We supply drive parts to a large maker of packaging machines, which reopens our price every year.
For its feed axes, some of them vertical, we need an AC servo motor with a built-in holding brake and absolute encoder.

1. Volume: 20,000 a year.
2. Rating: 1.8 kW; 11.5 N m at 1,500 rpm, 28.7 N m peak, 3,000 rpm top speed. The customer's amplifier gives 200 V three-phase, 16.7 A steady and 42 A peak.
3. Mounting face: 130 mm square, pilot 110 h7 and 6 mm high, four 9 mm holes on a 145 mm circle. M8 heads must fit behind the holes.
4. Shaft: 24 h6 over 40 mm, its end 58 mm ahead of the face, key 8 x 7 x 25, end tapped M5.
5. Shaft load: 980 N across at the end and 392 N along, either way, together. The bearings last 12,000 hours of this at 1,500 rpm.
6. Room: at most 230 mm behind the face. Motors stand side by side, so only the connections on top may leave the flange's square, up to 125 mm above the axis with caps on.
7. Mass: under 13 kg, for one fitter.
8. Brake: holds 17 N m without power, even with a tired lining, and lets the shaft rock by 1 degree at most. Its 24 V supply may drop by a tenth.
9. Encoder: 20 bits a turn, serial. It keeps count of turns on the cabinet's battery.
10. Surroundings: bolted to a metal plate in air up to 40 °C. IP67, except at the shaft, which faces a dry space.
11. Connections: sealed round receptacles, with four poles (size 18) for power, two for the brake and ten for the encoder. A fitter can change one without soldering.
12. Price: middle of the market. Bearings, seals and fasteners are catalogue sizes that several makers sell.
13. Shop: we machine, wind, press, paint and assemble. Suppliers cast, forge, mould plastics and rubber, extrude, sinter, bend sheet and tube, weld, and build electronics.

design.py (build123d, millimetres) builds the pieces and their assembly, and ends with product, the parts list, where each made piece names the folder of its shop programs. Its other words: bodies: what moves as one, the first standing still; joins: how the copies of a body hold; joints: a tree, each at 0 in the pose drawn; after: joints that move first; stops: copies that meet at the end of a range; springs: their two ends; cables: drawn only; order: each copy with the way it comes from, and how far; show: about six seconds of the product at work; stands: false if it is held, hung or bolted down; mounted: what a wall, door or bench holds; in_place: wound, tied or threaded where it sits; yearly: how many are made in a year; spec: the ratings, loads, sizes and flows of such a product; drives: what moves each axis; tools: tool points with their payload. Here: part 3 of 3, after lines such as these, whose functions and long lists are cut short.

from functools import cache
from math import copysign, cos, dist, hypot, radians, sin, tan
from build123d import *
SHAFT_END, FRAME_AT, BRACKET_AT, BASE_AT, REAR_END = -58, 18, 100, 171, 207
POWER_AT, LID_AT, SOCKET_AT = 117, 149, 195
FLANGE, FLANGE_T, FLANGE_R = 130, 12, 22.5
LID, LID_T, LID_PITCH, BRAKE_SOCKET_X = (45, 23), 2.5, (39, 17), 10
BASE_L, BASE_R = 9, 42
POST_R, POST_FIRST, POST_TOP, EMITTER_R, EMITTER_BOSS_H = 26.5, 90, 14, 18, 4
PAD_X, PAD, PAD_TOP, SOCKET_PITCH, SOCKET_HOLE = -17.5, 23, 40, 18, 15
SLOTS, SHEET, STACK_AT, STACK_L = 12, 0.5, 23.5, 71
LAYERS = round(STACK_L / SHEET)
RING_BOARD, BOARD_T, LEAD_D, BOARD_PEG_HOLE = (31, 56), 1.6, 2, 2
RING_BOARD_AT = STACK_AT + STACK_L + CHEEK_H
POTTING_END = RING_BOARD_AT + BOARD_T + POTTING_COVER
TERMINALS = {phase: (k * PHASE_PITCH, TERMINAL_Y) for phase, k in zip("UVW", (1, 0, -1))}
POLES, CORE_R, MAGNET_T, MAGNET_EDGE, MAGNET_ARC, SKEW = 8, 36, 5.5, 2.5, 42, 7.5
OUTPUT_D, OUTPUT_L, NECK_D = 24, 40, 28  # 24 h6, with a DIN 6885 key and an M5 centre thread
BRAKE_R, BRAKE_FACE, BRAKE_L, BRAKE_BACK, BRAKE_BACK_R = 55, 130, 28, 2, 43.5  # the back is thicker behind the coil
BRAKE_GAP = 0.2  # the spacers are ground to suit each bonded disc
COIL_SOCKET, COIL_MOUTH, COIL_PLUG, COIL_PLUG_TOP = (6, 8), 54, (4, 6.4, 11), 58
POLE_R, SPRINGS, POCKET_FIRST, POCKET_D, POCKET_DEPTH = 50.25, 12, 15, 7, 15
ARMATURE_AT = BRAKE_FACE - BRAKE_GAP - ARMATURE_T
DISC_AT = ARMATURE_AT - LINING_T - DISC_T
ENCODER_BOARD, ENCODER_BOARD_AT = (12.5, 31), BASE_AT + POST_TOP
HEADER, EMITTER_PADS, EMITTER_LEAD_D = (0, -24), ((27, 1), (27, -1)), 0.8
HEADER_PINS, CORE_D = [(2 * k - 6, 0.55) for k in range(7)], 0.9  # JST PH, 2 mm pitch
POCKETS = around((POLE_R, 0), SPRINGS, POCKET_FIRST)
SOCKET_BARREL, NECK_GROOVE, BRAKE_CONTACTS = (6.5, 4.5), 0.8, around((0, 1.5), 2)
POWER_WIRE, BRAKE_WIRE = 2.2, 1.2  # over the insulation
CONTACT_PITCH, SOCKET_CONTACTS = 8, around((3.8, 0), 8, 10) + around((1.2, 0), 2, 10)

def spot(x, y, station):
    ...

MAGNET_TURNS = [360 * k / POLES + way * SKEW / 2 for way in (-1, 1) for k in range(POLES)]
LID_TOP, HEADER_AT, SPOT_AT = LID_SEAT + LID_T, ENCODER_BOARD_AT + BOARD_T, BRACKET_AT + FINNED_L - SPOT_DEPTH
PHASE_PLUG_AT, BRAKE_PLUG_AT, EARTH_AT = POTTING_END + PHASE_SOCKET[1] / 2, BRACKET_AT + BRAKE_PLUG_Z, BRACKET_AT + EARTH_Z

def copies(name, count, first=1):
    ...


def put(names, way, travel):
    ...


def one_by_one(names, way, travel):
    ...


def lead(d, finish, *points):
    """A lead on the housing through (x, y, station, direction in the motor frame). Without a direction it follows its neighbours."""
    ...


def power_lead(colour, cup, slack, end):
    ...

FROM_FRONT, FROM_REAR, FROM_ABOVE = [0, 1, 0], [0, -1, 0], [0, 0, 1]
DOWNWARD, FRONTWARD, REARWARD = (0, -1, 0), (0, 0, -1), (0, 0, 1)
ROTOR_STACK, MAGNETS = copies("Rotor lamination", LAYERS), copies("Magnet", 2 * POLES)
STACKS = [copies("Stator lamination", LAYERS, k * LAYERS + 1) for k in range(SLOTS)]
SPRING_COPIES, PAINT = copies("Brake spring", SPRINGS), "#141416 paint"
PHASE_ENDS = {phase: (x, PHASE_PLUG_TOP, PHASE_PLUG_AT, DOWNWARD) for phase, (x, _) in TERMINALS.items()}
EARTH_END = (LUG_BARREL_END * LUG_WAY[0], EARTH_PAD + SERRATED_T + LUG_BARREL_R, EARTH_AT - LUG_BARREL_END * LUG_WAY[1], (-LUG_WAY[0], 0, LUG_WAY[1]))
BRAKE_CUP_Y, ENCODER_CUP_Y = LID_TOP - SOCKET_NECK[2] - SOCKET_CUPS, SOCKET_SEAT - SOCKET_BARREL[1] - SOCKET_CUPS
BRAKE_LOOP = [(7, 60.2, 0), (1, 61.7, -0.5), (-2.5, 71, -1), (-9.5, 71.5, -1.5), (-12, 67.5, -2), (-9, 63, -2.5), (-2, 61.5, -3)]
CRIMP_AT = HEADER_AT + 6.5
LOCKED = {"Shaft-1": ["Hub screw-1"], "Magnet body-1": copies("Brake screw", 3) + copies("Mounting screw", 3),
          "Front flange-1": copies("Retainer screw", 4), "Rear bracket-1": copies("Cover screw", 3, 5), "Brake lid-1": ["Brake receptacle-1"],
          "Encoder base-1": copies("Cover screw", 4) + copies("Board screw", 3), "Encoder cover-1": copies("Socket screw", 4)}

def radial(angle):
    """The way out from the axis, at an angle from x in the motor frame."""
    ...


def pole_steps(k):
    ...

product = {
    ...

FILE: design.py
    "joins": [
        # The laminations carry a bonding varnish. The frame is shrunk over them on a retaining compound, which also fills the gaps for the heat.
        *[[a, b, "glue"] for stack in STACKS for a, b in zip(stack, stack[1:])],
        *[[stack[0], "Frame-1", "glue"] for stack in STACKS], ["Stator pin-1", "Frame-1", "press"],
        *[[name, "Connection board-1", "solder"] for name in (*copies("Coil", SLOTS), "Phase socket-1")],
        *[["Potting-1", name, "glue"] for name in (*copies("Slot liner", 2 * SLOTS), "Connection board-1")],
        ["Front sleeve-1", "Front flange-1", "press"], ["Rear sleeve-1", "Rear bracket-1", "press"],
        *[[name, "Shaft-1", "press"] for name in (*ROTOR_STACK, *copies("Balance ring", 2), "Front inner ring-1", "Rear inner ring-1",
                                                  "Output key-1", "Hub key-1", "Stub key-1")],
        *[[name, ROTOR_STACK[(2 * (k // POLES) + 1) * LAYERS // 4], "glue"] for k, name in enumerate(MAGNETS)],
        *[["Rotor wrap-1", name, "glue"] for name in MAGNETS],
        *[[name, "Shaft-1", "snap"] for name in copies("Shaft circlip", 2)],
        ["Brake coil-1", "Magnet body-1", "glue"], *[[name, "Disc core-1", "glue"] for name in copies("Lining", 2)],
        ["Dowel-1", "Rear bracket-1", "press"], *[[name, "Encoder base-1", "press"] for name in copies("Board dowel", 2)],
        *[[name, "Encoder base-1", "glue"] for name in copies("Emitter", 2)],
        ["Code disc-1", "Encoder hub-1", "glue"], ["Turn magnet-1", "Encoder hub-1", "glue"],
        ["Board header-1", "Encoder board-1", "solder"],
        # Each plug has a friction lock that a hand pulls off
        ["Board plug-1", "Board header-1", "press"], ["Phase plug-1", "Phase socket-1", "press"], ["Brake plug-1", "Brake coil-1", "press"],
        ["Power cap-1", "Power receptacle-1", "press"], ["Small cap-1", "Brake receptacle-1", "press"],
        ["Small cap-2", "Encoder receptacle-1", "press"],
        ["Rating label-1", "Frame-1", "glue"], ["Hot surface sign-1", "Frame-1", "glue"], ["Encoder label-1", "Encoder cover-1", "glue"],
        # Every screw without a lock washer goes in with thread-locker that a hand tool undoes
        *[[name, tapped_piece, "glue"] for tapped_piece, names in LOCKED.items() for name in names],
    ],
    "joints": [
        {"name": "shaft", "type": "hinge", "on": "housing", "moves": "rotor", "at": spot(0, 0, 0), "axis": FROM_FRONT,
         "after": {"brake": BRAKE_GAP}},
        {"name": "brake", "type": "slide", "on": "housing", "moves": "armature", "at": spot(0, 0, ARMATURE_AT), "axis": FROM_REAR,
         "range": [0, BRAKE_GAP]},
        {"name": "disc float", "type": "slide", "on": "rotor", "moves": "friction disc", "at": spot(0, 0, DISC_AT), "axis": FROM_REAR,
         "range": [0, BRAKE_GAP], "after": {"brake": BRAKE_GAP}},
    ],
    "stops": [{"joint": "brake", "at": 0, "between": ["Armature-1", "Lining-2"]},
              {"joint": "brake", "at": BRAKE_GAP, "between": ["Armature-1", "Magnet body-1"]},
              {"joint": "disc float", "at": 0, "between": ["Lining-1", "Fixed plate-1"]},
              {"joint": "disc float", "at": BRAKE_GAP, "between": ["Lining-2", "Armature-1"]}],
    "springs": [{"copy": name, "from": ["housing", spot(x, y, BRAKE_FACE + POCKET_DEPTH)], "to": ["armature", spot(x, y, BRAKE_FACE - BRAKE_GAP)]}
                for name, (x, y) in zip(SPRING_COPIES, POCKETS)],
    # Winding: 0.096 ohm a phase and 7.4 A/mm2 make 110 W when hot, which resin and liners carry to the iron across some 20 K;
    # on its mounting plate at 40 C the frame then runs at about 85 C
    # Brake: 12 springs of 66 N on two faces at 45 mean radius hold 32 N m, and 20 N m with the friction down to 0.28. Against their 790 N
    # the coil, at 100 C on 21.6 V, pulls 1320 N across the new gap and 1000 N at 0.3; it lets go until the gap has worn to 0.35.
    "drives": [{"joint": "shaft", "by": ["Coil-1", "Magnet-3"], "rated": 11.5, "peak": 28.7, "speed": 18000, "brake": True}],
    "tools": [{"on": "Shaft-1", "at": spot(0, 0, SHAFT_END + OUTPUT_L / 2), "payload_kg": 100}],
    # Supply rails, all from the amplifier's cabinet, which is left out:
    #   200 V three-phase, 16.7 A rated, 42 A peak: power receptacle, leads U, V, W (2 mm2, ETFE, 150 C), phase plug and socket, connection board,
    #     four coils a phase, star point.
    #   Earth: power receptacle, green lead (2 mm2), ring lug under a screw of its own, serrated washer, a bare spot face on the rear bracket.
    #   24 V, 0.42 A through the amplifier's brake relay: brake receptacle, two leads (0.3 mm2), brake plug, brake coil.
    #   5 V, 0.2 A, the 3.6 V battery pair and the RS-485 pair: encoder receptacle, seven leads (0.08 mm2, one the shield), plug, encoder board;
    #     two leads go on to each emitter.
    #   The cabinet holds the fuses and the overload trip. Its stop button cuts the phases and the 24 V, and the springs close the brake.
    "cables": [
        # Each receptacle comes with its leads and plug on. They lie in loops, 80 to 90 long for the power and 50 for the brake,
        # so that it is held aside while the plug goes in; the earth lead is the longest
        power_lead("red", (1, 1), [(10, 64.5, 2.5), (10.5, 60, -7.5), (1, 60.5, -13), (-9, 71, -10.5), (-6, 77, -1.5), (3, 72, 2)], PHASE_ENDS["U"]),
        power_lead("white", (-1, 1), [(-1.5, 62, 2), (9, 59.5, 4), (13.3, 69, 7.5), (4, 76.5, 10), (-5.5, 76, 6), (-6, 70.5, -3.5)], PHASE_ENDS["V"]),
        power_lead("blue", (-1, -1), [(0.5, 64.5, -6), (7.5, 61.5, -0.5), (9, 67, 8.5), (3, 75.5, 8), (-1, 76.5, -2.5), (-3.5, 70, -7.5)], PHASE_ENDS["W"]),
        power_lead("green", (1, -1), [(1.5, 62, -2), (-8, 61, 4.5), (-13, 70.5, 5.5), (-12, 76.5, -3.5), (-3.5, 75, -13), (8.5, 70.5, -9.5)], EARTH_END),
        *[lead(BRAKE_WIRE, "yellow plastic", (BRAKE_SOCKET_X, BRAKE_CUP_Y, LID_AT + v, DOWNWARD), *[(x, y, LID_AT + z + v) for x, y, z in BRAKE_LOOP],
               (0, COIL_PLUG_TOP, BRAKE_PLUG_AT + v, DOWNWARD)) for _, v in BRAKE_CONTACTS],
        # The plugs' contacts and the sockets' pins
        *[lead(1.6, "tin", PHASE_ENDS[phase], (x, y + 2.5, PHASE_PLUG_AT, DOWNWARD), (x, y, POTTING_END, FRONTWARD), (x, y, RING_BOARD_AT + BOARD_T, FRONTWARD))
          for phase, (x, y) in TERMINALS.items()],
        *[lead(0.6, "tin", *[(0, y, BRAKE_PLUG_AT + v, DOWNWARD) for y in (COIL_PLUG_TOP, COIL_PLUG_TOP - COIL_PLUG[2])]) for _, v in BRAKE_CONTACTS],
        *[lead(0.5, "tin", *[(HEADER[0] + x, HEADER[1] + y, s, FRONTWARD) for s in (CRIMP_AT, HEADER_AT)]) for x, y in HEADER_PINS],
        # These cross the cover from side to side, so that it can be held off while the plug goes in
        *[lead(CORE_D, f"{colour} plastic", (PAD_X + u, ENCODER_CUP_Y, SOCKET_AT - v, DOWNWARD), (PAD_X + u, 18, SOCKET_AT - v, DOWNWARD),
               (HEADER[0] + x - 3, HEADER[1] + 11, HEADER_AT + 14, (0.4, -1, 0)), (HEADER[0] + x, HEADER[1] + y, HEADER_AT + 8, FRONTWARD),
               (HEADER[0] + x, HEADER[1] + y, CRIMP_AT, FRONTWARD))
          for (u, v), (x, y), colour in zip(sorted(SOCKET_CONTACTS[:7]), HEADER_PINS, ("red", "orange", "black", "brown", "white", "blue", "green"))],
        *[lead(0.6, finish, (side * (EMITTER_R + 2.9), side * y, BASE_AT + BASE_L - 0.5, (side, 0, 0)), (side * x, side * y, ENCODER_BOARD_AT, REARWARD))
          for side in (1, -1) for (x, y), finish in zip(EMITTER_PADS, ("red plastic", "black plastic"))],
    ],
    "order": [
        *[pole_steps(k) for k in range(SLOTS)],
        {"group": "pinned frame", "steps": [{"put": ["Frame-1"]}, put("Stator pin-1", FROM_ABOVE, 8)]},
        {"group": "star board", "steps": [{"put": ["Connection board-1"]}, put("Phase socket-1", FROM_REAR, 10)]},
        # The frame goes on at 180 C, its pin in the top pole's notch, as far as its shoulder. The resin is poured under vacuum,
        # and both registers are then skimmed true to the stator's bore
        {"group": "stator", "steps": [
            {"put": ["@pole 1"]}, *[put(f"@pole {k + 1}", FROM_REAR, 100) for k in range(1, SLOTS)],
            put("@pinned frame", FROM_FRONT, 95), put("@star board", FROM_REAR, 10), {"put": ["Potting-1"], "in_place": "poured"}]},
        # The magnets are laid between the ribs, and magnetised when the rotor is wrapped and balanced
        {"group": "rotor", "steps": [
            {"put": ["Shaft-1"]}, *one_by_one(["Balance ring-1", *ROTOR_STACK], FROM_REAR, 165),
            *[put(name, radial(angle), 10) for name, angle in zip(MAGNETS, MAGNET_TURNS)],
            put("Balance ring-2", FROM_REAR, 90), {"put": ["Rotor wrap-1"], "in_place": "wound"},
            put(["Hub key-1", "Stub key-1"], FROM_ABOVE, 10), put("Brake hub-1", FROM_REAR, 70), put("Shaft circlip-2", FROM_REAR, 55),
            put(["Rear inner ring-1", "Rear outer ring-1"], FROM_REAR, 35)]},
        # The bonded disc is ground flat on both linings, and the spacers to suit it
        {"group": "disc", "steps": [{"put": ["Disc core-1"]}, put("Lining-1", FROM_FRONT, 5), put("Lining-2", FROM_REAR, 5)]},
        {"group": "brake", "steps": [
            {"put": ["Magnet body-1"]}, put("Brake coil-1", FROM_FRONT, 25), put(SPRING_COPIES, FROM_FRONT, 20),
            put("Armature-1", FROM_FRONT, 10), put(copies("Spacer", 3), FROM_FRONT, 15), put("@disc", FROM_FRONT, 15),
            put("Fixed plate-1", FROM_FRONT, 10), put(copies("Brake screw", 3), FROM_FRONT, 30)]},
        # Each sleeve is pressed into its warmed casting, and its bore is then sized
        {"group": "bracket", "steps": [
            {"put": ["Rear bracket-1"]}, put("Rear sleeve-1", FROM_FRONT, 75), put(copies("Creep ring", 2), FROM_REAR, 20),
            put("Dowel-1", FROM_REAR, 10), put("Rear seal-1", FROM_FRONT, 8),
            put("@brake", FROM_FRONT, 70), put(copies("Sealing washer", 3), FROM_REAR, 10), put(copies("Mounting screw", 3), FROM_REAR, 15)]},
        # The disc is centred by its tracks under a microscope, within 0.005 and with its zero at the hub's slot, before the glue is cured
        {"group": "code wheel", "steps": [{"put": ["Encoder hub-1"]}, put("Code disc-1", FROM_REAR, 5), put("Turn magnet-1", FROM_REAR, 5)]},
        {"group": "board", "steps": [{"put": ["Encoder board-1"]}, put("Board header-1", FROM_REAR, 5)]},
        {"group": "base", "steps": [
            {"put": ["Encoder base-1"]}, put("Base seal-1", FROM_FRONT, 8), put(copies("Board dowel", 2), FROM_REAR, 8),
            put(copies("Emitter", 2), FROM_REAR, 12)]},
        {"group": "lid", "steps": [{"put": ["Brake lid-1"]}, put("Neck seal-1", FROM_ABOVE, 5), put("Brake receptacle-1", FROM_ABOVE, 15)]},
        {"group": "cover", "steps": [
            {"put": ["Encoder cover-1"]}, put("Socket gasket-1", FROM_ABOVE, 10), put("Encoder receptacle-1", FROM_ABOVE, 12),
            put(copies("Socket screw", 4), FROM_ABOVE, 12)]},
        {"put": ["Front flange-1"]}, put("Front sleeve-1", FROM_REAR, 30), put(["Front inner ring-1", "Front outer ring-1"], FROM_REAR, 30),
        put("Retainer-1", FROM_REAR, 12), put(copies("Retainer screw", 4), FROM_REAR, 20),
        put("Front seal-1", FROM_REAR, 8), put("@rotor", FROM_REAR, 85), put("Shaft circlip-1", FROM_FRONT, 60),
        # The shaft stands between centres from here on, and stator and bracket come down on guides, so that no tooth touches the rotor
        put("@stator", FROM_REAR, 175), put(copies("Lock washer", 4), FROM_FRONT, 10), put(copies("Frame screw", 4), FROM_FRONT, 25),
        # The rear bearing enters its sleeve first. 24 V then holds the brake open, so that the disc finds the spline; it is drawn shut
        put("@bracket", FROM_REAR, 90), put(copies("Lock washer", 4, 5), FROM_REAR, 10), put(copies("Frame screw", 4, 5), FROM_REAR, 25),
        put("Wave spring-1", FROM_REAR, 20), put("@base", FROM_REAR, 18), put(copies("Cover screw", 3, 5), FROM_REAR, 20),
        put("@code wheel", FROM_REAR, 16), put("Hub screw-1", FROM_REAR, 15),

        put("@board", FROM_REAR, 10), put(copies("Board screw", 3), FROM_REAR, 10), put("Board plug-1", FROM_REAR, 10),
        put("Cover gasket-1", FROM_REAR, 20), put("@cover", FROM_REAR, 20), put(copies("Cover screw", 4), FROM_REAR, 30),
        put("Power gasket-1", FROM_ABOVE, 10), put("Serrated washer-1", FROM_ABOVE, 22), put("Earth lug-1", FROM_ABOVE, 22),
        put("Earth screw-1", FROM_ABOVE, 28), put("Phase plug-1", FROM_ABOVE, 42), put("Power receptacle-1", FROM_ABOVE, 12),
        put("Lid gasket-1", FROM_ABOVE, 15), put("Brake plug-1", FROM_ABOVE, 28), put("@lid", FROM_ABOVE, 20),
        put(copies("Spring washer", 8), FROM_ABOVE, 25), put(copies("Receptacle screw", 8), FROM_ABOVE, 25),
        put("Rating label-1", FROM_ABOVE, 5), put("Hot surface sign-1", FROM_ABOVE, 5), put("Encoder label-1", FROM_REAR, 5), put("Output key-1", FROM_ABOVE, 10),
        put(["Power cap-1", *copies("Small cap", 2)], FROM_ABOVE, 25),
    ],
    "show": [{"move": {"brake": BRAKE_GAP}, "seconds": 0.4}, {"move": {"disc float": BRAKE_GAP / 2}, "seconds": 0.2},
             {"move": {"shaft": 720}, "seconds": 2.2}, {"move": {"shaft": 630}, "seconds": 0.6}, {"move": {"shaft": 540}, "seconds": 0.6},
             {"move": {"shaft": 0}, "seconds": 1.6}, {"move": {"disc float": 0}, "seconds": 0.2}, {"move": {"brake": 0}, "seconds": 0.2}],
    "stands": False,
    "mounted": ["Front flange-1"],
    "spec": {"size": [FLANGE, REAR_END - SHAFT_END, None], "grams": 11000, "volts": 200, "watts": 1800,
             "mates": [["Front flange-1", "PCD 145"], ["Shaft-1", "M5"]],
             "loads": [{"on": "Shaft-1", "newtons": 980, "way": [0, 0, -1], "at": spot(0, 0, SHAFT_END + 2)},
                       {"on": "Shaft-1", "newtons": 392, "way": FROM_REAR, "at": spot(0, 0, SHAFT_END)},
                       {"joint": "shaft", "newton_metres": 28.7}]},
}
